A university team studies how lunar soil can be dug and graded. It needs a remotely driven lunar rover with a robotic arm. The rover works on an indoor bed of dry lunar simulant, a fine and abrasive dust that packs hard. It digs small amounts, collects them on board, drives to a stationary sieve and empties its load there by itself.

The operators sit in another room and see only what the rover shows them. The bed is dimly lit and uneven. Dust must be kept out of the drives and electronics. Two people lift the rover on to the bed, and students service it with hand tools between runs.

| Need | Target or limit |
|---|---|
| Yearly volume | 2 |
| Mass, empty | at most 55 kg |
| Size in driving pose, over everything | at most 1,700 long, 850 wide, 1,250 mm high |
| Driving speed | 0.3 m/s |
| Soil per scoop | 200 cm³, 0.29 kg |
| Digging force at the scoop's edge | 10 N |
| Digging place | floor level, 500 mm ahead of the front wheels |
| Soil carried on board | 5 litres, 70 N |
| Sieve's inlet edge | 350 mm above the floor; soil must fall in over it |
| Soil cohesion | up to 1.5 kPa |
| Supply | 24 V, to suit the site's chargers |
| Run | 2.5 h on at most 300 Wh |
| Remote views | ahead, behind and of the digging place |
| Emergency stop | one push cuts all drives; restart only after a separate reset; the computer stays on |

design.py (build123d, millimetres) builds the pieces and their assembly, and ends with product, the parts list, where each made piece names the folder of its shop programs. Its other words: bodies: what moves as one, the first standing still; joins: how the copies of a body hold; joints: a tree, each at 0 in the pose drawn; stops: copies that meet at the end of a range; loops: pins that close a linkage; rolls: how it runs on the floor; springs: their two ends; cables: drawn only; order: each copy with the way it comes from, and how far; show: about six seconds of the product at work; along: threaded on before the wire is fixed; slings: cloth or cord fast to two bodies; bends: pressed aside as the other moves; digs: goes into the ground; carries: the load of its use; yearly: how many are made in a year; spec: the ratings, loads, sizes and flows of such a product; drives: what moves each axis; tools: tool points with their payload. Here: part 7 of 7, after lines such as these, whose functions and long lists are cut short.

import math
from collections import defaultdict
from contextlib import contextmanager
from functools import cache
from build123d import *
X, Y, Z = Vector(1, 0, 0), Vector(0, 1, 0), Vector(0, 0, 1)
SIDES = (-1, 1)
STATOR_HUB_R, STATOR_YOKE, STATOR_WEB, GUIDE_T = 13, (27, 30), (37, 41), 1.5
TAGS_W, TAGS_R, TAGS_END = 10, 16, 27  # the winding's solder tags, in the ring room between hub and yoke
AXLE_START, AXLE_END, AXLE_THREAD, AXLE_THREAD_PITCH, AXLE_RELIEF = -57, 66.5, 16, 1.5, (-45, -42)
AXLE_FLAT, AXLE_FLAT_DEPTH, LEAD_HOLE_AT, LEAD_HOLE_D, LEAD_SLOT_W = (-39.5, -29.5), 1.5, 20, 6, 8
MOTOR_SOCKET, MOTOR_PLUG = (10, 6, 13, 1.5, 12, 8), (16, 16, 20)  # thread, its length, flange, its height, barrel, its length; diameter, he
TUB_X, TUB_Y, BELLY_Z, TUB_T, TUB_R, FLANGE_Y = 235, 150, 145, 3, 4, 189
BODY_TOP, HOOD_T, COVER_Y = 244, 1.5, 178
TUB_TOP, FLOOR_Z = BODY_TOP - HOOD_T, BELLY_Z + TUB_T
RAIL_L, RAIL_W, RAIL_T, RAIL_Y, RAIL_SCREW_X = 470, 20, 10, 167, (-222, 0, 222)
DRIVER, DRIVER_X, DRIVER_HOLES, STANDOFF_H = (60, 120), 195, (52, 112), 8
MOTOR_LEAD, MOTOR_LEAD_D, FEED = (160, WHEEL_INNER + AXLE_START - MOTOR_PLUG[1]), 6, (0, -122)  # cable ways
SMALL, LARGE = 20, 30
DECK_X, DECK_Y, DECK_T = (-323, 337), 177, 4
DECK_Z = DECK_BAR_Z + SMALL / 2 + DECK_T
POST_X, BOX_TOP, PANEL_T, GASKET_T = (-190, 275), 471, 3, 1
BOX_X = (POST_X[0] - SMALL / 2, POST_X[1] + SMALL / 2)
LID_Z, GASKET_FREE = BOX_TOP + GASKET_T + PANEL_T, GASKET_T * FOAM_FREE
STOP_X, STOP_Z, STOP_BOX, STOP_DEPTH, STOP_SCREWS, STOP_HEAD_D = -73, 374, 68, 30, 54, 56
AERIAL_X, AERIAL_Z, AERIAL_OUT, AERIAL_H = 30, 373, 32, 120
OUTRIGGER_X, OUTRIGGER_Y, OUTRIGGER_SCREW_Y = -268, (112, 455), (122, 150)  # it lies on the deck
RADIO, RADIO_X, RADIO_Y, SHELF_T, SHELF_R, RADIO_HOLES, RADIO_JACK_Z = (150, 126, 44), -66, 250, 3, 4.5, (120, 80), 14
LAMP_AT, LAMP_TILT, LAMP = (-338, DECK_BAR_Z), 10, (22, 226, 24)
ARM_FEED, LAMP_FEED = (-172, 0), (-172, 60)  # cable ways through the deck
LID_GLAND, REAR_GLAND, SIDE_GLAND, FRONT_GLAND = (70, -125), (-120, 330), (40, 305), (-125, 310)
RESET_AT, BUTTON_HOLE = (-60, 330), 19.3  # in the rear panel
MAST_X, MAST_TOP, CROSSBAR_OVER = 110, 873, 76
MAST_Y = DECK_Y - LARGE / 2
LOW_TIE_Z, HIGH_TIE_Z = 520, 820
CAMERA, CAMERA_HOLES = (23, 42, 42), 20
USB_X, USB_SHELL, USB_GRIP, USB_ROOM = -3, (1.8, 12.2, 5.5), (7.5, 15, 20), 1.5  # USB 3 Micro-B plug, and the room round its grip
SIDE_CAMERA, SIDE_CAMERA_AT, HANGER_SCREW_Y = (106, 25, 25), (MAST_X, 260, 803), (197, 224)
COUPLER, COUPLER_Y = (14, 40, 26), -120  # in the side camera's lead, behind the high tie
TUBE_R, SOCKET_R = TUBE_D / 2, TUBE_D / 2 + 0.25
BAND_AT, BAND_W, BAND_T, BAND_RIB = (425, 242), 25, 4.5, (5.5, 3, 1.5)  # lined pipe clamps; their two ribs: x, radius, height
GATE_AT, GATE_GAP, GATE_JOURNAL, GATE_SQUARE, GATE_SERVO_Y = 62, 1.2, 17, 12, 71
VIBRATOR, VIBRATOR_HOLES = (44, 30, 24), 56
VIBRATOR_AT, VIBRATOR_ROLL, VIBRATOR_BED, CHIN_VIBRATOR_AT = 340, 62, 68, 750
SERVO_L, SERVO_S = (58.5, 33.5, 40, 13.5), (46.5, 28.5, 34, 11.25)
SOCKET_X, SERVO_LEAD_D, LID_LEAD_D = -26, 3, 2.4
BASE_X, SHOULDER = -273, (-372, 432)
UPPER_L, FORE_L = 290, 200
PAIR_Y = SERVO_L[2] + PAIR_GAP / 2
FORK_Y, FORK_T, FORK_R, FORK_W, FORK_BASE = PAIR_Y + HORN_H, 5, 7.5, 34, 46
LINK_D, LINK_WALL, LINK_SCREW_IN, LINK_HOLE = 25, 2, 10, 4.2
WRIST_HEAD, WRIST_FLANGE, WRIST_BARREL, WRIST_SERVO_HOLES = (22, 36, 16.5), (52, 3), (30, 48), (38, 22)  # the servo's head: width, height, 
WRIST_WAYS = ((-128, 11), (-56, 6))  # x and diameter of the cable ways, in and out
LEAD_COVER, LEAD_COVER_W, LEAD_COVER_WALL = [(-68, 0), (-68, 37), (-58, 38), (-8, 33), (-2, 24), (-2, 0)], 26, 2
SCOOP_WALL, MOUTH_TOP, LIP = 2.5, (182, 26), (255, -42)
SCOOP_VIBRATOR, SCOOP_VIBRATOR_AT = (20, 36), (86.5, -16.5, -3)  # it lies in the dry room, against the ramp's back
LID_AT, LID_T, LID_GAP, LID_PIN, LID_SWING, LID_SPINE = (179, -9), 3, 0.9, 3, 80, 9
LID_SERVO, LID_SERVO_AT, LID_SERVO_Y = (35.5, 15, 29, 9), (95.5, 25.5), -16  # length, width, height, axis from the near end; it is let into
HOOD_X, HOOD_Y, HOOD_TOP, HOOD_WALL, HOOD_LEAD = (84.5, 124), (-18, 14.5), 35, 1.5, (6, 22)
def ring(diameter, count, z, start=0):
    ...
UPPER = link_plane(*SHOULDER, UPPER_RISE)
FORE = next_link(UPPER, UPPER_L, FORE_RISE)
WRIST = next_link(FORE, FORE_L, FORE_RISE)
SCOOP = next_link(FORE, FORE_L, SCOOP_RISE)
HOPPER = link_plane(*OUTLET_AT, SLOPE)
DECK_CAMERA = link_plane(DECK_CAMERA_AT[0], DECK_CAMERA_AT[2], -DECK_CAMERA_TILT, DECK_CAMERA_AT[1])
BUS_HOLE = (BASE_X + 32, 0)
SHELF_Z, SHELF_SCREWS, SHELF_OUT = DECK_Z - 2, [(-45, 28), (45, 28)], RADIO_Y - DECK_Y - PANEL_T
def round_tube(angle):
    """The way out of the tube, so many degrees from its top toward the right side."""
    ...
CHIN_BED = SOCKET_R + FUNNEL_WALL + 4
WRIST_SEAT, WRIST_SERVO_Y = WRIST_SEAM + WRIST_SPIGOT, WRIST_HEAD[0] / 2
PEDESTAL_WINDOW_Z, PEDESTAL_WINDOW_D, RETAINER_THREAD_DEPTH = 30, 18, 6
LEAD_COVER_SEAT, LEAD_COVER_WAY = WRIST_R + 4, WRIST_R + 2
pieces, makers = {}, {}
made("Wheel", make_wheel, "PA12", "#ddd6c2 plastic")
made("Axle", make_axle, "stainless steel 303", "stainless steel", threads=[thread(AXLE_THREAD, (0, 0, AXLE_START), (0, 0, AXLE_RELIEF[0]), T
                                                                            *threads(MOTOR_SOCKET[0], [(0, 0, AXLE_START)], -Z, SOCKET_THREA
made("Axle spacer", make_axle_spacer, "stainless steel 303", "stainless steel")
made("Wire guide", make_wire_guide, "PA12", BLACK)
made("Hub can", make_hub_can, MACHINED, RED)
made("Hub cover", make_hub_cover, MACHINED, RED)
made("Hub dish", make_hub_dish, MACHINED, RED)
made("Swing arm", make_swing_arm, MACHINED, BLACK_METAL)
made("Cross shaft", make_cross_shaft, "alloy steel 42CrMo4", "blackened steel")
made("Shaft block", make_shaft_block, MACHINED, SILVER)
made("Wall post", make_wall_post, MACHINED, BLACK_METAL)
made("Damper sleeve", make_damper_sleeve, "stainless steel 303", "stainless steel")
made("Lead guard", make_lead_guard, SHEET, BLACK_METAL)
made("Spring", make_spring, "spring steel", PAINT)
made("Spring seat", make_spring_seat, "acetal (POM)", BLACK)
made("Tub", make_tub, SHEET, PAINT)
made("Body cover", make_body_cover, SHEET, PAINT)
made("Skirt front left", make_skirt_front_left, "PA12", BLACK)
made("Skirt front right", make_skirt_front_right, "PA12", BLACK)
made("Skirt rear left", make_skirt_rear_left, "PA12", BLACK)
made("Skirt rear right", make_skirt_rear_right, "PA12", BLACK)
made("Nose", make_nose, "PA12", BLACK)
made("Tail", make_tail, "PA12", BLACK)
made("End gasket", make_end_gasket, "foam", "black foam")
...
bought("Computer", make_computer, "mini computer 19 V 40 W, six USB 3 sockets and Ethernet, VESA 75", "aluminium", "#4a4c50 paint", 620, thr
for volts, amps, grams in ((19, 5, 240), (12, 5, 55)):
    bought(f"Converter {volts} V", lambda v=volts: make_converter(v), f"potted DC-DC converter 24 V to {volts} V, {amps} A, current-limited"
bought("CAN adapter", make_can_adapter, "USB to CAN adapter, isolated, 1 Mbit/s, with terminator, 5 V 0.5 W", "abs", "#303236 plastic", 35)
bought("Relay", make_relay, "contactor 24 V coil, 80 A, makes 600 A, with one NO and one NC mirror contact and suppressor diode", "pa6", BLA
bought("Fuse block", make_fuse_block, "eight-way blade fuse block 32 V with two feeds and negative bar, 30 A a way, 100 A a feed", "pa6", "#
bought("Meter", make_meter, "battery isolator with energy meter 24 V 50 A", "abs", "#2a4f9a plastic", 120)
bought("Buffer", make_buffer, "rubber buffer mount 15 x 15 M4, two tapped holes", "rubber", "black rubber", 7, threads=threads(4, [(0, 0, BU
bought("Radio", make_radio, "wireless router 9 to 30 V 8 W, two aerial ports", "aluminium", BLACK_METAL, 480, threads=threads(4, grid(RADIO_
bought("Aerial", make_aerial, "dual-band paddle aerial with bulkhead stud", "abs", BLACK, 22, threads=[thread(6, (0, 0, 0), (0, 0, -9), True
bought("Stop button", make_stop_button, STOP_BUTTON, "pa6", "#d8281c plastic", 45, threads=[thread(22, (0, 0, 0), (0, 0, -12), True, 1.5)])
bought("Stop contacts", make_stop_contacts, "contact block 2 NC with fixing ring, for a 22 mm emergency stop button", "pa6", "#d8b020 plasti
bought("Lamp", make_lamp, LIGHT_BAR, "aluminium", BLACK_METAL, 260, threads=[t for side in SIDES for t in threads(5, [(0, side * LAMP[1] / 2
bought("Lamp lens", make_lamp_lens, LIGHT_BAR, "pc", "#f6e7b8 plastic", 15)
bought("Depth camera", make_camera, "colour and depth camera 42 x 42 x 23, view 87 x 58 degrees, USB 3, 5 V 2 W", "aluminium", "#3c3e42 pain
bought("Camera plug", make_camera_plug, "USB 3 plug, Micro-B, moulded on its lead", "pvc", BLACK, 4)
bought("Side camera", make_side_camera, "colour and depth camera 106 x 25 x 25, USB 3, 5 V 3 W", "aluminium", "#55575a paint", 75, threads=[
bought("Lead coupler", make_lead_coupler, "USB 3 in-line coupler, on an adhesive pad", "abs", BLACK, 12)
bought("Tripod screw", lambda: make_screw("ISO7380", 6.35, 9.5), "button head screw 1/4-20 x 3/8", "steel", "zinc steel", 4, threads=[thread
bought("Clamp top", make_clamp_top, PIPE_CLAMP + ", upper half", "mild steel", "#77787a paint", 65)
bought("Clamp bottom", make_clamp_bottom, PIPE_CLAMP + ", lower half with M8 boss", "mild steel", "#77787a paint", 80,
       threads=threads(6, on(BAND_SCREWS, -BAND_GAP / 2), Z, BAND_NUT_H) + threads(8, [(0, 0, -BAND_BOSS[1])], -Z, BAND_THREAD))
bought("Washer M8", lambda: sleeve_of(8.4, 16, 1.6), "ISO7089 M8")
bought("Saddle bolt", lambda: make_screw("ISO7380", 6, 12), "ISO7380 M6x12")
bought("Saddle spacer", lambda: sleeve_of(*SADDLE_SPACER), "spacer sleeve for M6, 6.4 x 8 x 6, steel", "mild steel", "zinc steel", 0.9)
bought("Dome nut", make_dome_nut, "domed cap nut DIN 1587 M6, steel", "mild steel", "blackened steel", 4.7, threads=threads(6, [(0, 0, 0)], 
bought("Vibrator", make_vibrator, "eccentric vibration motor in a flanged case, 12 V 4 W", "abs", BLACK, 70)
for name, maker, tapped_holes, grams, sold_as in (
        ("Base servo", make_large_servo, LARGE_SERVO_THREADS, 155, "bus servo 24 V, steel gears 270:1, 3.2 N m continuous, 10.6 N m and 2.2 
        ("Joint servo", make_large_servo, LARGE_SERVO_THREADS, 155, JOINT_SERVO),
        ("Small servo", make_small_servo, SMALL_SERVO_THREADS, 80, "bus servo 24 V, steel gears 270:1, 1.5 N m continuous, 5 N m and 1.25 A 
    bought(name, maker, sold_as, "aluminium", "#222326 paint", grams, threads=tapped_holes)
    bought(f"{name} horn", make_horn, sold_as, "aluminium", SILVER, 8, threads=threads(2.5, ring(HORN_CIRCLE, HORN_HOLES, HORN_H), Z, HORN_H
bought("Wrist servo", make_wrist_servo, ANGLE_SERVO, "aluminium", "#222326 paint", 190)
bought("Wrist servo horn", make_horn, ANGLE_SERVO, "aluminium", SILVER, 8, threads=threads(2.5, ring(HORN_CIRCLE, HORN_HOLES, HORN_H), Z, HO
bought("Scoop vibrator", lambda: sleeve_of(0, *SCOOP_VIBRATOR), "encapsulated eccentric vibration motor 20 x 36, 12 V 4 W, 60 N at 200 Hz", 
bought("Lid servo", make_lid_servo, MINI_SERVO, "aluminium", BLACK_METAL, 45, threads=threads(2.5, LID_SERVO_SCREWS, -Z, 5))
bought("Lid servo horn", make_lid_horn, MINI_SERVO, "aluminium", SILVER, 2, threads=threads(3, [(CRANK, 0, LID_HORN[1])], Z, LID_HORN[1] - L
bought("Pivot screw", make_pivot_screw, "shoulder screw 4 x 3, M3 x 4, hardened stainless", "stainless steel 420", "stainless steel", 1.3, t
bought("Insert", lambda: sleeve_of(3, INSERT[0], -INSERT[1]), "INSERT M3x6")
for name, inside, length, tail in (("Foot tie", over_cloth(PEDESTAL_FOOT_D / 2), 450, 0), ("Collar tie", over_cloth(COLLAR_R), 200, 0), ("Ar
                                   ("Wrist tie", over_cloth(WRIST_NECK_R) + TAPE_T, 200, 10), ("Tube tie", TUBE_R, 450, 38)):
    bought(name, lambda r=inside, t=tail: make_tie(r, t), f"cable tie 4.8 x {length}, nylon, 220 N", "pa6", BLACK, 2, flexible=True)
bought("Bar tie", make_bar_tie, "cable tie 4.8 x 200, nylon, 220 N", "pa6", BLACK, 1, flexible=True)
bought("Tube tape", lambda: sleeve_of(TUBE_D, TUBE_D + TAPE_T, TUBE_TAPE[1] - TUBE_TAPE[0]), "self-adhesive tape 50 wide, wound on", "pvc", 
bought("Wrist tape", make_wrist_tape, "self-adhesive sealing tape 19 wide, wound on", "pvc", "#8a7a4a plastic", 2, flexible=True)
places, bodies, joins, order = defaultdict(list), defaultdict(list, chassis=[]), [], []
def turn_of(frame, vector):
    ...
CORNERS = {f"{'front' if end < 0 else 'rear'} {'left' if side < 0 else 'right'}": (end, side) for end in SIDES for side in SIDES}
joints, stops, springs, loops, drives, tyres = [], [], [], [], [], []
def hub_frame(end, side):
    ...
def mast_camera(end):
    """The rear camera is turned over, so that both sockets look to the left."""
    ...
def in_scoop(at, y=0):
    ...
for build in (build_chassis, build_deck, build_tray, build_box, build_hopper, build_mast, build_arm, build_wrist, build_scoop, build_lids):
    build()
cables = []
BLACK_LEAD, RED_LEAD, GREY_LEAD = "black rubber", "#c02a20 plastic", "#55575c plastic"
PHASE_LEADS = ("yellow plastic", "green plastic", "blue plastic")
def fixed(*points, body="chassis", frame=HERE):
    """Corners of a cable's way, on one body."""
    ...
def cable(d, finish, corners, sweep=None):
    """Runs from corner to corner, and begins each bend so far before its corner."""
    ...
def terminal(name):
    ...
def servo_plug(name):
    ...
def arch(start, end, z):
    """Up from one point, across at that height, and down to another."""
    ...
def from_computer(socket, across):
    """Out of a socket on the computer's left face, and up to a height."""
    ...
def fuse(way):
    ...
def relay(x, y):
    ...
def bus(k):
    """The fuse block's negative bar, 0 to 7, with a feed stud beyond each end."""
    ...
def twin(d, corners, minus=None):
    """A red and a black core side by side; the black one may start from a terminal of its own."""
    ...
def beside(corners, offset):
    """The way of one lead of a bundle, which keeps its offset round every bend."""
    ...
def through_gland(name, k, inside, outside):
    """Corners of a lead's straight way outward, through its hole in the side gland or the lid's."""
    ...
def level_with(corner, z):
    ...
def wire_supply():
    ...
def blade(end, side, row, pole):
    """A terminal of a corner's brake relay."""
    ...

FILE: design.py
def wire_wheels():
    """Each lead is laid and gripped in its gland before the tub is shut; its plug waits under the belly for the motor."""
    for corner, (end, side) in CORNERS.items():
        hub, arm, x, y = hub_frame(end, side), corner + " arm", end * MOTOR_LEAD[0], side * MOTOR_LEAD[1]
        sheath, sockets, (_, lead, boot) = Vector(x, y, FLOOR_Z + 45), BELLY_Z + STANDOFF_H + 12, MOTOR_PLUG
        cable(MOTOR_LEAD_D, RED_LEAD, fixed(sheath, (x, y, BELLY_Z - 4), (x, y, BELLY_Z - 6)))
        cables[-1]["through"].append([arm, list((hub * Pos(-boot, 0, AXLE_START - lead)).position), list(X * end)])
        cable(3, GREY_LEAD, arch(sheath, (end * (DRIVER_X - 14), side * 50, sockets), 212))  # Hall sensors
        cable(1.4, "copper", fixed(*[blade(end, side, "short", pole) + Z * 0.7 for pole in SIDES]))  # strap over the three NC blades
        for pole, finish, (a, b, _) in zip((-1, 0, 1), PHASE_LEADS, ring(1.8, 3, 0, 60)):
            cable(2.2, finish, arch(sheath, blade(end, side, "motor", pole), 224 - 3 * pole))
            cable(2.6, finish, arch(blade(end, side, "driver", pole), (end * (DRIVER_X + 10 + 6 * pole), side * 51, sockets), 225 + 4 * pole))
            far, level, tag = a - 2.2, LEAD_HOLE_AT - a, STATOR_YOKE[0] - 4.5
            cable(1.5, finish, fixed((far, b, AXLE_START + MOTOR_SOCKET[1]), (far, b, level), (tag - 1, b, level), (tag - 2.5, 12, LEAD_HOLE_AT + 2 * pole), (TAGS_W / 2, tag, LEAD_HOLE_AT + 4 * pole), body=arm, frame=hub), 6)


def wire_box():
    under, out = BODY_TOP + RAIL_T / 2, -DECK_Y - PANEL_T - 14
    for finish, end, source, bulge in ((RED_LEAD, -1, fuse("stop"), (-140, out + 6, 325)), (BLACK_LEAD, 1, relay(0, 1), (-30, out - 22, 310))):  # the black lead also has the second contact's two cores
        way = Vector(LAMP_FEED[0], LAMP_FEED[1] - 3 + 1.6 * end, under) + X * 3 * end
        cable(3, finish, arch(source, way, 392 + 4 * end) + fixed((-254 - 4 * end, 10, under), (-254 - 4 * end, out + 8 - 3 * end, under), (-185 + 20 * end, out + 6 - 3 * end, under + 2), bulge,
                                                                (STOP_X + end * 68, out, STOP_Z), (STOP_X + end * 15, out, STOP_Z)), 28)
    cable(3, GREY_LEAD, arch(relay(0, 0.5), terminal("stop"), 376))
    reset = Vector(BOX_X[1] + PANEL_T - 32, *RESET_AT)
    cable(3, BLACK_LEAD, arch(relay(0, 1.4), reset - X * 16, 444) + fixed(reset))
    cable(4, BLACK_LEAD, arch(terminal("lamp"), (LAMP_FEED[0], LAMP_FEED[1] + 4, under), 376) + fixed((-312, LAMP_FEED[1] + 4, under), (LAMP_AT[0] + LAMP[0] / 2, LAMP_FEED[1] + 4, LAMP_AT[1] - 4)))
    camera = DECK_CAMERA.from_local_coords((USB_X, CAMERA[1] / 2 + USB_GRIP[2], 0))
    cable(4, BLACK_LEAD, from_computer("deck camera", 412) + fixed((-160, FRONT_GLAND[0], 412), (-160, *FRONT_GLAND), (-245, *FRONT_GLAND), (-282, -174, camera.Z), (camera.X, -174, camera.Z), camera))
    socket = Vector(RADIO_X + RADIO[0] / 2 - 12, RADIO_Y, SHELF_Z + SHELF_T + 26)
    way = through_gland("Side gland", 0, 45, socket.Y - 2 - DECK_Y - PANEL_T)
    cable(4.5, GREY_LEAD, from_computer("network", 404) + level_with(way[0], 404) + way + fixed(socket - Y * 2))
    jack, front = Vector(RADIO_X - RADIO[0] / 2 + 6, RADIO_Y, SHELF_Z + SHELF_T + RADIO_JACK_Z), OUTRIGGER_X - LARGE / 2 - 5
    twin(2, arch(fuse("radio"), (LAMP_FEED[0] - 4.5, LAMP_FEED[1] + 1.5, under), 384)
         + fixed((-215, 110, under), (-318, 110, under), (-322, 150, 222), (front - 12, 186, 250), (front, RADIO_Y - 6, DECK_Z - 2), (front, RADIO_Y - 3, DECK_Z + LARGE + 5), (front + 60, RADIO_Y - 3, DECK_Z + LARGE + 5), jack - X * 40, jack), bus(7))
    way = through_gland("Side gland", 1, 34, 38)
    vibrator_lead = HOPPER.from_local_coords(X * (VIBRATOR_AT + VIBRATOR[0] / 2) + round_tube(VIBRATOR_ROLL) * (VIBRATOR_BED + 12))
    cable(2.5, BLACK_LEAD, arch(terminal("tube"), way[0][1], 360) + way[1:] + fixed((MAST_X - 20, DECK_Y + 8, 360), (MAST_X - 20, DECK_Y + 8, LID_Z + 12), (MAST_X - 17, MAST_Y - 8, 530), (MAST_X - 17, MAST_Y - 8, 650), (MAST_X - 8, 66, 680))
          + fixed(X * 420 + round_tube(VIBRATOR_ROLL) * 72, frame=HOPPER.location) + fixed(vibrator_lead), 24)
    for k, side in enumerate(SIDES, 2):
        port = Vector(RADIO_X + RADIO[0] / 2, RADIO_Y - 30 + 10 * side, SHELF_Z + 30)
        way = through_gland("Side gland", k, 30, port.Y - DECK_Y - PANEL_T)
        cable(1.4, GREY_LEAD, fixed((AERIAL_X, side * (DECK_Y - 6), AERIAL_Z), (AERIAL_X, side * (DECK_Y - 25), AERIAL_Z)) + way + fixed(port), 12)


def wire_mast():
    def into_box(k, above, level):
        return through_gland("Lid gland", k, LID_Z - level, above - LID_Z)[::-1]

    plug = CAMERA[1] / 2 + USB_GRIP[2]
    for k, end, slot, drop in ((1, -1, "front camera", [(78, -70, 900), (50, -90, 660), (60, -112, 560)]), (0, 1, "rear camera", [(86, -60, 1062), (86, -74, 900), (66, -94, 670), (72, -114, 565)])):
        cable(3.5, GREY_LEAD, fixed((USB_X, plug, 0), (USB_X, plug + 14, 0), frame=mast_camera(end)) + fixed(*drop) + into_box(k, 525, 420) + from_computer(slot, 420)[::-1], 70)
    x, y, z = SIDE_CAMERA_AT
    back = MAST_X + (LARGE + COUPLER[0]) / 2
    cable(3.5, BLACK_LEAD, fixed((x + 28, y - SIDE_CAMERA[1] / 2, z - 2), (x + 28, y - 40, z - 2), (back, 170, HIGH_TIE_Z), (back, COUPLER_Y, HIGH_TIE_Z)), 40)
    cable(3.5, BLACK_LEAD, fixed((back, COUPLER_Y, HIGH_TIE_Z), (back, -162, HIGH_TIE_Z), (back + 23, -160, 770), (back + 15, -160, 720), (back - 3, -139, 680), (MAST_X, -139, 640), (88, -135, 600))
          + into_box(4, 540, 428) + from_computer("side camera", 428)[::-1], 40)
    for k, (side, finish) in enumerate(zip(SIDES, (RED_LEAD, BLACK_LEAD)), 2):
        apart = 0.8 * side
        way = into_box(k, 520, 408 + apart)
        cable(1.5, finish, fixed((CHIN_VIBRATOR_AT - VIBRATOR[1] / 2, 0, apart - CHIN_BED - 10), (690, 14, apart - 66), (660, 44, apart - 44), (570, 44, apart - 44), frame=HOPPER.location)
              + fixed((80 + apart, -70, 570)) + way + arch(way[-1][1], terminal("funnel") + X * 1.25 * side, 408 + apart)[2:], 20)
    band = BAND_AT[1] + BAND_W / 2 + 3
    socket = (GATE_AT + 21, -GATE_SERVO_Y - 17, SERVO_S[1] / 2 - 3)
    round_band = [X * (band - 28 * max(0, -a - 20) / 100) + round_tube(a) * (TUBE_R + out) for a, out in ((60, 12), (20, 10), (-20, 10), (-60, 20), (-100, 34))]
    cable(4, RED_LEAD, fixed(socket, (socket[0], socket[1], 36), (band - 40, -64, 36), *round_band, frame=HOPPER.location)
          + fixed((335, -85, 450), *[(x, *REAR_GLAND) for x in (330, 304, 250)]) + arch((250, *REAR_GLAND), servo_plug("gate"), 436)[1:], 30)


def wire_arm():
    """Seven leads in a bundle. It comes down on to the turret along the base's axis, so that turning only twists it, and has a loop at shoulder, elbow and wrist."""
    base, upper, fore, wrist, scoop = Pos(BASE_X, 0, DECK_Z), UPPER.location, FORE.location, WRIST.location, SCOOP.location
    under, socket, over, pitch, along = BODY_TOP + 14, SERVO_L[1] / 2 - 3, SERVO_L[1] / 2 + 14, SERVO_LEAD_D + 0.1, LINK_D / 2 + 4.5
    to_pedestal = fixed((*ARM_FEED, 400), (*ARM_FEED, under), (*BUS_HOLE, under)) + fixed((32, 0, PEDESTAL_WINDOW_Z), frame=base)
    to_turret = (fixed((24, 30, PEDESTAL_WINDOW_Z), (0, 30, PEDESTAL_WINDOW_Z), (0, 68, PEDESTAL_WINDOW_Z), (42, 46, 42), (56, 0, 66), (50, 0, 144), frame=base)
                 + fixed((0, 0, 144), (0, 0, 100), (-30, 0, 100), body="turret", frame=base) + fixed((-54, 0, 30), body="turret", frame=upper))
    over_shoulder = (fixed((-42, 0, 36), (-26, 0, 40), (-20, 34, 40), (6, 42, 42), (6, 0, 58), (8, -40, 42), body="turret", frame=upper)
                     + fixed((32, -30, 32), (40, 0, 26), (55, 0, 23), (68, 0, along), (210, 0, along), body="upper arm", frame=upper))
    (way_in, _), (way_out, _) = WRIST_WAYS
    barrel, beside_barrel, notch = WRIST_SEAT - WRIST_BARREL[1], WRIST_BARREL[0] / 2 + 1.7, LEAD_COVER[0][0]
    # The elbow's fork folds close over its servos: their own leads lie flat under it, and the forearm's two loop round its outside, one at each end of the axis
    flat, edge, outside = (FORK_W + pitch) / 2, PAIR_Y - 5, FORK_Y + FORK_T + 8
    round_elbow = lambda side: (fixed((222, side * outside, 0), (UPPER_L, side * outside, 10), body="upper arm", frame=upper)
                                + fixed((0, side * outside, 10), (FORE_L + way_in, side * outside, 0), body="forearm", frame=fore)
                                + fixed((way_in, side * 30, 32), (way_in, side * 1.6, 32), body="forearm", frame=wrist))
    into_servo = lambda x, y, body: fixed((x + SOCKET_X - 12, y, over), (x + SOCKET_X, y, over), (x + SOCKET_X, y, socket), body=body, frame=upper)
    onward = lambda y, z: beside(over_shoulder, turn_of(upper, (0, y * pitch / 2, z * pitch / 2)))
    middle = PAIR_Y - SERVO_L[2] / 2
    under_fork = lambda side: fixed((228, side * edge, flat), (UPPER_L - 6, side * edge, flat), (UPPER_L - 6, side * middle, over),
                                    (UPPER_L + SOCKET_X, side * middle, over), (UPPER_L + SOCKET_X, side * middle, socket), body="upper arm", frame=upper)
    ends = {"left shoulder": into_servo(0, middle, "turret"), "right shoulder": into_servo(0, -middle, "turret"),
            "left elbow": onward(1, -1) + under_fork(1), "right elbow": onward(1, 1) + under_fork(-1),
            "wrist": onward(-1, -1) + round_elbow(1) + fixed((way_in, 1.6, 0), (barrel + 3, 0, 0), body="forearm", frame=wrist),
            "lid": onward(-1, 1) + round_elbow(-1)
            + fixed((way_in, -1.6, 8), (barrel - 10, 0, beside_barrel), (way_out - 6, 0, beside_barrel), (way_out + 0.4, 0, beside_barrel), (way_out + 0.4, 0, LEAD_COVER_WAY), (notch - 14, 0, LEAD_COVER_WAY),
                    (-84, -6, 56), (-54, -6, 62), (-48, 4, 42), (-76, 14, 41), (-66, 26, 22), (-14, 24, 34), body="forearm", frame=wrist)
            + fixed((46, 10, 16), (64, *HOOD_LEAD), (LID_SERVO_AT[0] - LID_SERVO[3], *HOOD_LEAD), body="scoop", frame=scoop)}
    for (name, end), spot in zip(ends.items(), ring(2 * pitch, len(ends), 0)):
        way = beside(to_pedestal + to_turret, Vector(spot))
        cable(LID_LEAD_D if name == "lid" else SERVO_LEAD_D, BLACK_LEAD, arch(servo_plug(name), way[0][1], 420 + 2 * spot[0])[:3] + way[1:] + end)
    x, y, z = SCOOP_VIBRATOR_AT
    twin(1.2, arch(terminal("funnel"), servo_plug("lid") + Z * 20, 352))
    twin(0.9, fixed((HOOD_X[0] + 0.8, *HOOD_LEAD), (HOOD_X[0] + 0.8, HOOD_LEAD[0], 10), (x, y + SCOOP_VIBRATOR[1], 8), (x, y + SCOOP_VIBRATOR[1] + 6, z), (x, y + SCOOP_VIBRATOR[1], z), body="scoop", frame=scoop))
    cable(SERVO_LEAD_D, BLACK_LEAD, arch(servo_plug("base"), (*ARM_FEED, under), 420)[:3] + to_pedestal[1:] + fixed((32, SOCKET_X, 27), (socket, SOCKET_X, 27), frame=base))


for wire in (wire_supply, wire_wheels, wire_box, wire_mast, wire_arm):
    wire()

def copies(piece):
    shape = makers[piece]()
    return [place * shape for place in places[piece]]


if __name__ == "__main__":
    assembly = Compound(children=[
        *copies("Tub"),  # Tub
        *copies("Clinch nut M5"),  # Clinch nut M5
        *copies("Standoff"),  # Standoff
        *copies("Hatch stud"),  # Hatch stud
        *copies("Shaft block"),  # Shaft block
        *copies("Cap screw M6x12"),  # Cap screw M6x12
        *copies("Spring seat"),  # Spring seat
        *copies("Spring"),  # Spring
        *copies("Swing arm"),  # Swing arm
        *copies("Bush"),  # Bush
        *copies("Thrust washer"),  # Thrust washer
        *copies("Cross shaft"),  # Cross shaft
        *copies("Cap screw M4x20"),  # Cap screw M4x20
        *copies("Shaft collar"),  # Shaft collar
        *copies("Wall post"),  # Wall post
        *copies("Large washer M5"),  # Large washer M5
        *copies("Button screw M5x12"),  # Button screw M5x12
        *copies("Stop cushion"),  # Stop cushion
        *copies("Button screw M5x10"),  # Button screw M5x10
        *copies("Damper sleeve"),  # Damper sleeve
        *copies("Damper body"),  # Damper body
        *copies("Damper rod"),  # Damper rod
        *copies("Button screw M5x20"),  # Button screw M5x20
        *copies("Tub gland"),  # Tub gland
        *copies("Gland nut M16"),  # Gland nut M16
        *copies("Brake relay"),  # Brake relay
        *copies("Button screw M4x6"),  # Button screw M4x6
        *copies("Hatch"),  # Hatch
        *copies("Hatch gasket"),  # Hatch gasket
        *copies("Battery tray"),  # Battery tray
        *copies("Battery"),  # Battery
        *copies("Battery strap"),  # Battery strap
        *copies("Battery pad"),  # Battery pad
        *copies("Button screw M5x8"),  # Button screw M5x8
        *copies("Wheel driver board"),  # Wheel driver board
        *copies("Wheel driver bridges"),  # Wheel driver bridges
        *copies("Nose"),  # Nose
        *copies("End gasket"),  # End gasket
        *copies("Cover gasket"),  # Cover gasket
        *copies("Tail"),  # Tail
        *copies("Power button"),  # Power button
        *copies("Button nut"),  # Button nut
        *copies("Charge socket"),  # Charge socket
        *copies("Socket nut"),  # Socket nut
        *copies("Button screw M3x6"),  # Button screw M3x6
        *copies("Tapping screw 3.5x9.5"),  # Tapping screw 3.5x9.5
        *copies("Body cover"),  # Body cover
        *copies("Cover grommet"),  # Cover grommet
        *copies("Rail"),  # Rail
        *copies("Countersunk screw M5x20"),  # Countersunk screw M5x20
        *copies("Skirt front left"),  # Skirt front left
        *copies("Axle"),  # Axle
        *copies("Motor socket"),  # Motor socket
        *copies("Axle bush"),  # Axle bush
        *copies("Key"),  # Key
        *copies("Stator"),  # Stator
        *copies("Winding"),  # Winding
        *copies("Shaft circlip"),  # Shaft circlip
        *copies("Wire guide"),  # Wire guide
        *copies("Hub cover"),  # Hub cover
        *copies("Shaft seal"),  # Shaft seal
        *copies("Inner hub bearing inner ring"),  # Inner hub bearing inner ring
        *copies("Inner hub bearing outer ring"),  # Inner hub bearing outer ring
        *copies("Bore circlip"),  # Bore circlip
        *copies("Axle spacer"),  # Axle spacer
        *copies("Hub can"),  # Hub can
        *copies("Magnet ring"),  # Magnet ring
        *copies("Hub dish"),  # Hub dish
        *copies("Button screw M4x16"),  # Button screw M4x16
        *copies("Outer hub bearing inner ring"),  # Outer hub bearing inner ring
        *copies("Outer hub bearing outer ring"),  # Outer hub bearing outer ring
        *copies("Cap screw M3x10"),  # Cap screw M3x10
        *copies("Hub plug"),  # Hub plug
        *copies("Axle nut"),  # Axle nut
        *copies("Set screw M6x8"),  # Set screw M6x8
        *copies("Motor plug"),  # Motor plug
        *copies("Lead guard"),  # Lead guard
        *copies("Button screw M4x10"),  # Button screw M4x10
        *copies("Wheel"),  # Wheel
        *copies("Cap screw M4x12"),  # Cap screw M4x12
        *copies("Skirt front right"),  # Skirt front right
        *copies("Skirt rear left"),  # Skirt rear left
        *copies("Skirt rear right"),  # Skirt rear right
        *copies("Cross bar"),  # Cross bar
        *copies("Deck bar left"),  # Deck bar left
        *copies("Cap screw M5x25"),  # Cap screw M5x25
        *copies("End cap 20"),  # End cap 20
        *copies("Hammer nut 20 M4"),  # Hammer nut 20 M4
        *copies("Deck bar right"),  # Deck bar right
        *copies("Deck"),  # Deck
        *copies("Clinch nut M6"),  # Clinch nut M6
        *copies("Deck grommet"),  # Deck grommet
        *copies("Buffer"),  # Buffer
        *copies("Button screw M4x8"),  # Button screw M4x8
        *copies("Box post"),  # Box post
        *copies("Cap screw M5x30"),  # Cap screw M5x30
        *copies("Cap screw M5x35"),  # Cap screw M5x35
        *copies("Outrigger"),  # Outrigger
        *copies("End cap 30"),  # End cap 30
        *copies("Bar tie"),  # Bar tie
        *copies("Mast post"),  # Mast post
        *copies("Slot plug"),  # Slot plug
        *copies("Hammer nut 30 M4"),  # Hammer nut 30 M4
        *copies("Mast cleat"),  # Mast cleat
        *copies("Button screw M4x12"),  # Button screw M4x12
        *copies("Tray"),  # Tray
        *copies("Computer"),  # Computer
        *copies("Converter 19 V"),  # Converter 19 V
        *copies("Converter 12 V"),  # Converter 12 V
        *copies("CAN adapter"),  # CAN adapter
        *copies("Relay"),  # Relay
        *copies("Fuse block"),  # Fuse block
        *copies("Meter"),  # Meter
        *copies("Switch board"),  # Switch board
        *copies("Servo board"),  # Servo board
        *copies("Top bar front left"),  # Top bar front left
        *copies("Top bar front right"),  # Top bar front right
        *copies("Top bar rear left"),  # Top bar rear left
        *copies("Top bar rear right"),  # Top bar rear right
        *copies("Front panel"),  # Front panel
        *copies("Gland"),  # Gland
        *copies("Rear panel"),  # Rear panel
        *copies("Reset button"),  # Reset button
        *copies("Gusset 20"),  # Gusset 20
        *copies("Left panel"),  # Left panel
        *copies("Aerial"),  # Aerial
        *copies("Aerial nut"),  # Aerial nut
        *copies("Stop housing"),  # Stop housing
        *copies("Stop button"),  # Stop button
        *copies("Stop contacts"),  # Stop contacts
        *copies("Cap screw M4x40"),  # Cap screw M4x40
        *copies("Lock nut M4"),  # Lock nut M4
        *copies("Right panel"),  # Right panel
        *copies("Side gland"),  # Side gland
        *copies("Gland nut M25"),  # Gland nut M25
        *copies("Radio shelf"),  # Radio shelf
        *copies("Radio"),  # Radio
        *copies("Rear gasket"),  # Rear gasket
        *copies("Front gasket"),  # Front gasket
        *copies("Lamp"),  # Lamp
        *copies("Lamp lens"),  # Lamp lens
        *copies("Lamp bracket"),  # Lamp bracket
        *copies("Camera cleat"),  # Camera cleat
        *copies("Depth camera"),  # Depth camera
        *copies("Button screw M3x8"),  # Button screw M3x8
        *copies("Camera plug"),  # Camera plug
        *copies("Mast tie"),  # Mast tie
        *copies("Cap screw M8x35"),  # Cap screw M8x35
        *copies("Hammer nut 30 M5"),  # Hammer nut 30 M5
        *copies("Gusset 30"),  # Gusset 30
        *copies("Mast bracket"),  # Mast bracket
        *copies("Clamp bottom"),  # Clamp bottom
        *copies("Washer M8"),  # Washer M8
        *copies("Button screw M8x30"),  # Button screw M8x30
        *copies("Rear bracket"),  # Rear bracket
        *copies("Large washer M4"),  # Large washer M4
        *copies("Tube"),  # Tube
        *copies("Vibrator saddle"),  # Vibrator saddle
        *copies("Blind rivet"),  # Blind rivet
        *copies("Saddle bolt"),  # Saddle bolt
        *copies("Saddle spacer"),  # Saddle spacer
        *copies("Dome nut"),  # Dome nut
        *copies("Vibrator"),  # Vibrator
        *copies("Tapping screw 3.5x13"),  # Tapping screw 3.5x13
        *copies("Gate"),  # Gate
        *copies("Gate wiper"),  # Gate wiper
        *copies("Gate pin"),  # Gate pin
        *copies("Gate mount"),  # Gate mount
        *copies("Small servo"),  # Small servo
        *copies("Small servo horn"),  # Small servo horn
        *copies("Gate plate"),  # Gate plate
        *copies("Cap screw M2.5x6"),  # Cap screw M2.5x6
        *copies("Gate driver"),  # Gate driver
        *copies("Cap screw M2.5x8"),  # Cap screw M2.5x8
        *copies("Outlet rim"),  # Outlet rim
        *copies("Funnel"),  # Funnel
        *copies("Clamp top"),  # Clamp top
        *copies("Button screw M6x16"),  # Button screw M6x16
        *copies("Tube tape"),  # Tube tape
        *copies("Tube tie"),  # Tube tie
        *copies("Mast crossbar"),  # Mast crossbar
        *copies("Lead coupler"),  # Lead coupler
        *copies("Head post"),  # Head post
        *copies("Head bar"),  # Head bar
        *copies("Front camera head"),  # Front camera head
        *copies("Rear camera head"),  # Rear camera head
        *copies("Camera hanger"),  # Camera hanger
        *copies("Side camera"),  # Side camera
        *copies("Tripod screw"),  # Tripod screw
        *copies("Pedestal"),  # Pedestal
        *copies("Dowel 4x14"),  # Dowel 4x14
        *copies("Pedestal bush"),  # Pedestal bush
        *copies("Base servo"),  # Base servo
        *copies("Base servo horn"),  # Base servo horn
        *copies("Cap screw M2.5x10"),  # Cap screw M2.5x10
        *copies("Drive sleeve"),  # Drive sleeve
        *copies("Hub foot"),  # Hub foot
        *copies("Turntable bearing inner ring"),  # Turntable bearing inner ring
        *copies("Turntable bearing outer ring"),  # Turntable bearing outer ring
        *copies("Retainer"),  # Retainer
        *copies("Turret hub"),  # Turret hub
        *copies("Cap screw M6x20"),  # Cap screw M6x20
        *copies("Turret"),  # Turret
        *copies("Turret block"),  # Turret block
        *copies("Fork"),  # Fork
        *copies("Link plug"),  # Link plug
        *copies("Button screw M3x10"),  # Button screw M3x10
        *copies("Upper tube"),  # Upper tube
        *copies("Sleeve collar"),  # Sleeve collar
        *copies("Elbow plate"),  # Elbow plate
        *copies("Countersunk screw M3x10"),  # Countersunk screw M3x10
        *copies("Joint servo"),  # Joint servo
        *copies("Joint servo horn"),  # Joint servo horn
        *copies("Stub axle"),  # Stub axle
        *copies("Cap screw M2.5x12"),  # Cap screw M2.5x12
        *copies("Turret cheek"),  # Turret cheek
        *copies("Shoulder bearing inner ring"),  # Shoulder bearing inner ring
        *copies("Shoulder bearing outer ring"),  # Shoulder bearing outer ring
        *copies("Wrist neck"),  # Wrist neck
        *copies("Neck bush"),  # Neck bush
        *copies("Wrist servo"),  # Wrist servo
        *copies("Wrist servo horn"),  # Wrist servo horn
        *copies("Shoulder sleeve left"),  # Shoulder sleeve left
        *copies("Shoulder sleeve right"),  # Shoulder sleeve right
        *copies("Elbow sleeve left"),  # Elbow sleeve left
        *copies("Elbow sleeve right"),  # Elbow sleeve right
        *copies("Foot tie"),  # Foot tie
        *copies("Collar tie"),  # Collar tie
        *copies("Arm tie"),  # Arm tie
        *copies("Wrist tape"),  # Wrist tape
        *copies("Wrist tie"),  # Wrist tie
        *copies("Base cover"),  # Base cover
        *copies("Base cover back"),  # Base cover back
        *copies("Felt ring"),  # Felt ring
        *copies("Wrist cheek"),  # Wrist cheek
        *copies("Button screw M2.5x6"),  # Button screw M2.5x6
        *copies("Wrist can"),  # Wrist can
        *copies("Lead cover"),  # Lead cover
        *copies("Cap screw M3x12"),  # Cap screw M3x12
        *copies("Scoop"),  # Scoop
        *copies("Scoop vibrator"),  # Scoop vibrator
        *copies("Lid servo"),  # Lid servo
        *copies("Lid servo horn"),  # Lid servo horn
        *copies("Link wiper"),  # Link wiper
        *copies("Lid link"),  # Lid link
        *copies("Pivot screw"),  # Pivot screw
        *copies("Lid"),  # Lid
        *copies("Insert"),  # Insert
        *copies("Lid seal"),  # Lid seal
        *copies("Lid pin"),  # Lid pin
        *copies("Servo hood"),  # Servo hood
        *copies("Yoke"),  # Yoke
        *copies("Tapping screw 3.5x16"),  # Tapping screw 3.5x16
        *copies("Cap screw M4x50"),  # Cap screw M4x50
        *copies("Gland panel"),  # Gland panel
        *copies("Lid gland"),  # Lid gland
        *copies("Front lid"),  # Front lid
        *copies("Corner cap"),  # Corner cap
        *copies("Rear lid"),  # Rear lid
    ])

product = {
    "name": "Lunar excavation rover",
    "yearly": 2,
    "pieces": pieces,
    "bodies": dict(bodies),
    "joins": joins,
    "joints": joints,
    "stops": stops,
    "springs": springs,
    "loops": loops,
    "drives": drives,  # "rated" is what a drive holds for long; a dig asks 14 N m of the shoulder for some seconds
    "rolls": {"along": [-1, 0, 0], "wheels": tyres},
    "slings": [[f"{name} sleeve {side}-1", *ends] for name, ends in (("Shoulder", ("chassis", "upper arm")), ("Elbow", ("upper arm", "forearm"))) for side in ("left", "right")],
    "bends": [[cloth + "-1", copy] for cloth in ("Shoulder sleeve left", "Shoulder sleeve right", "Base cover") for copy in bodies["turret"]],
    "tools": [{"on": "Scoop-1", "at": list(in_scoop(LID_AT)), "payload_kg": 0.29}],
    "digs": ["Scoop-1"],
    "carries": [{"on": ["Tube-1"], "newtons": 70}],  # five litres of soil
    "cables": cables,
    "order": order,
    "show": [
        {"move": {"roll": 250}, "light": True, "seconds": 0.8},
        {"move": {"base": 20, "shoulder": -46, "elbow": 17, "wrist": -48}, "seconds": 0.9},  # enter the soil
        {"move": {"shoulder": -68, "elbow": 69, "wrist": -60}, "seconds": 0.7},  # scoop
        {"move": {"shoulder": -36, "elbow": 52, "wrist": -5}, "seconds": 0.5},  # lift the mouth out of the soil
        {"move": {"lid crank": -LID_SWING}, "seconds": 0.4},  # secure the load
        {"move": {"base": 0, "shoulder": 51, "elbow": 110, "wrist": -100}, "seconds": 1.1},  # carry
        {"move": {"wrist": -5}, "seconds": 0.7},  # pour into the funnel
        {"move": {"wrist": -85, "gate": 90}, "seconds": 0.6},  # unload the hopper
        {"move": {"shoulder": 0, "elbow": 0, "wrist": 0, "lid crank": 0, "gate": 0}, "seconds": 0.9},
    ],
    "spec": {"grams": 42000, "volts": 24, "watts": 94, "run_hours": 2.5, "loads": [{"on": "Scoop-1", "newtons": 10, "way": list(-SCOOP.x_dir), "at": list(in_scoop(LIP))}]},
}
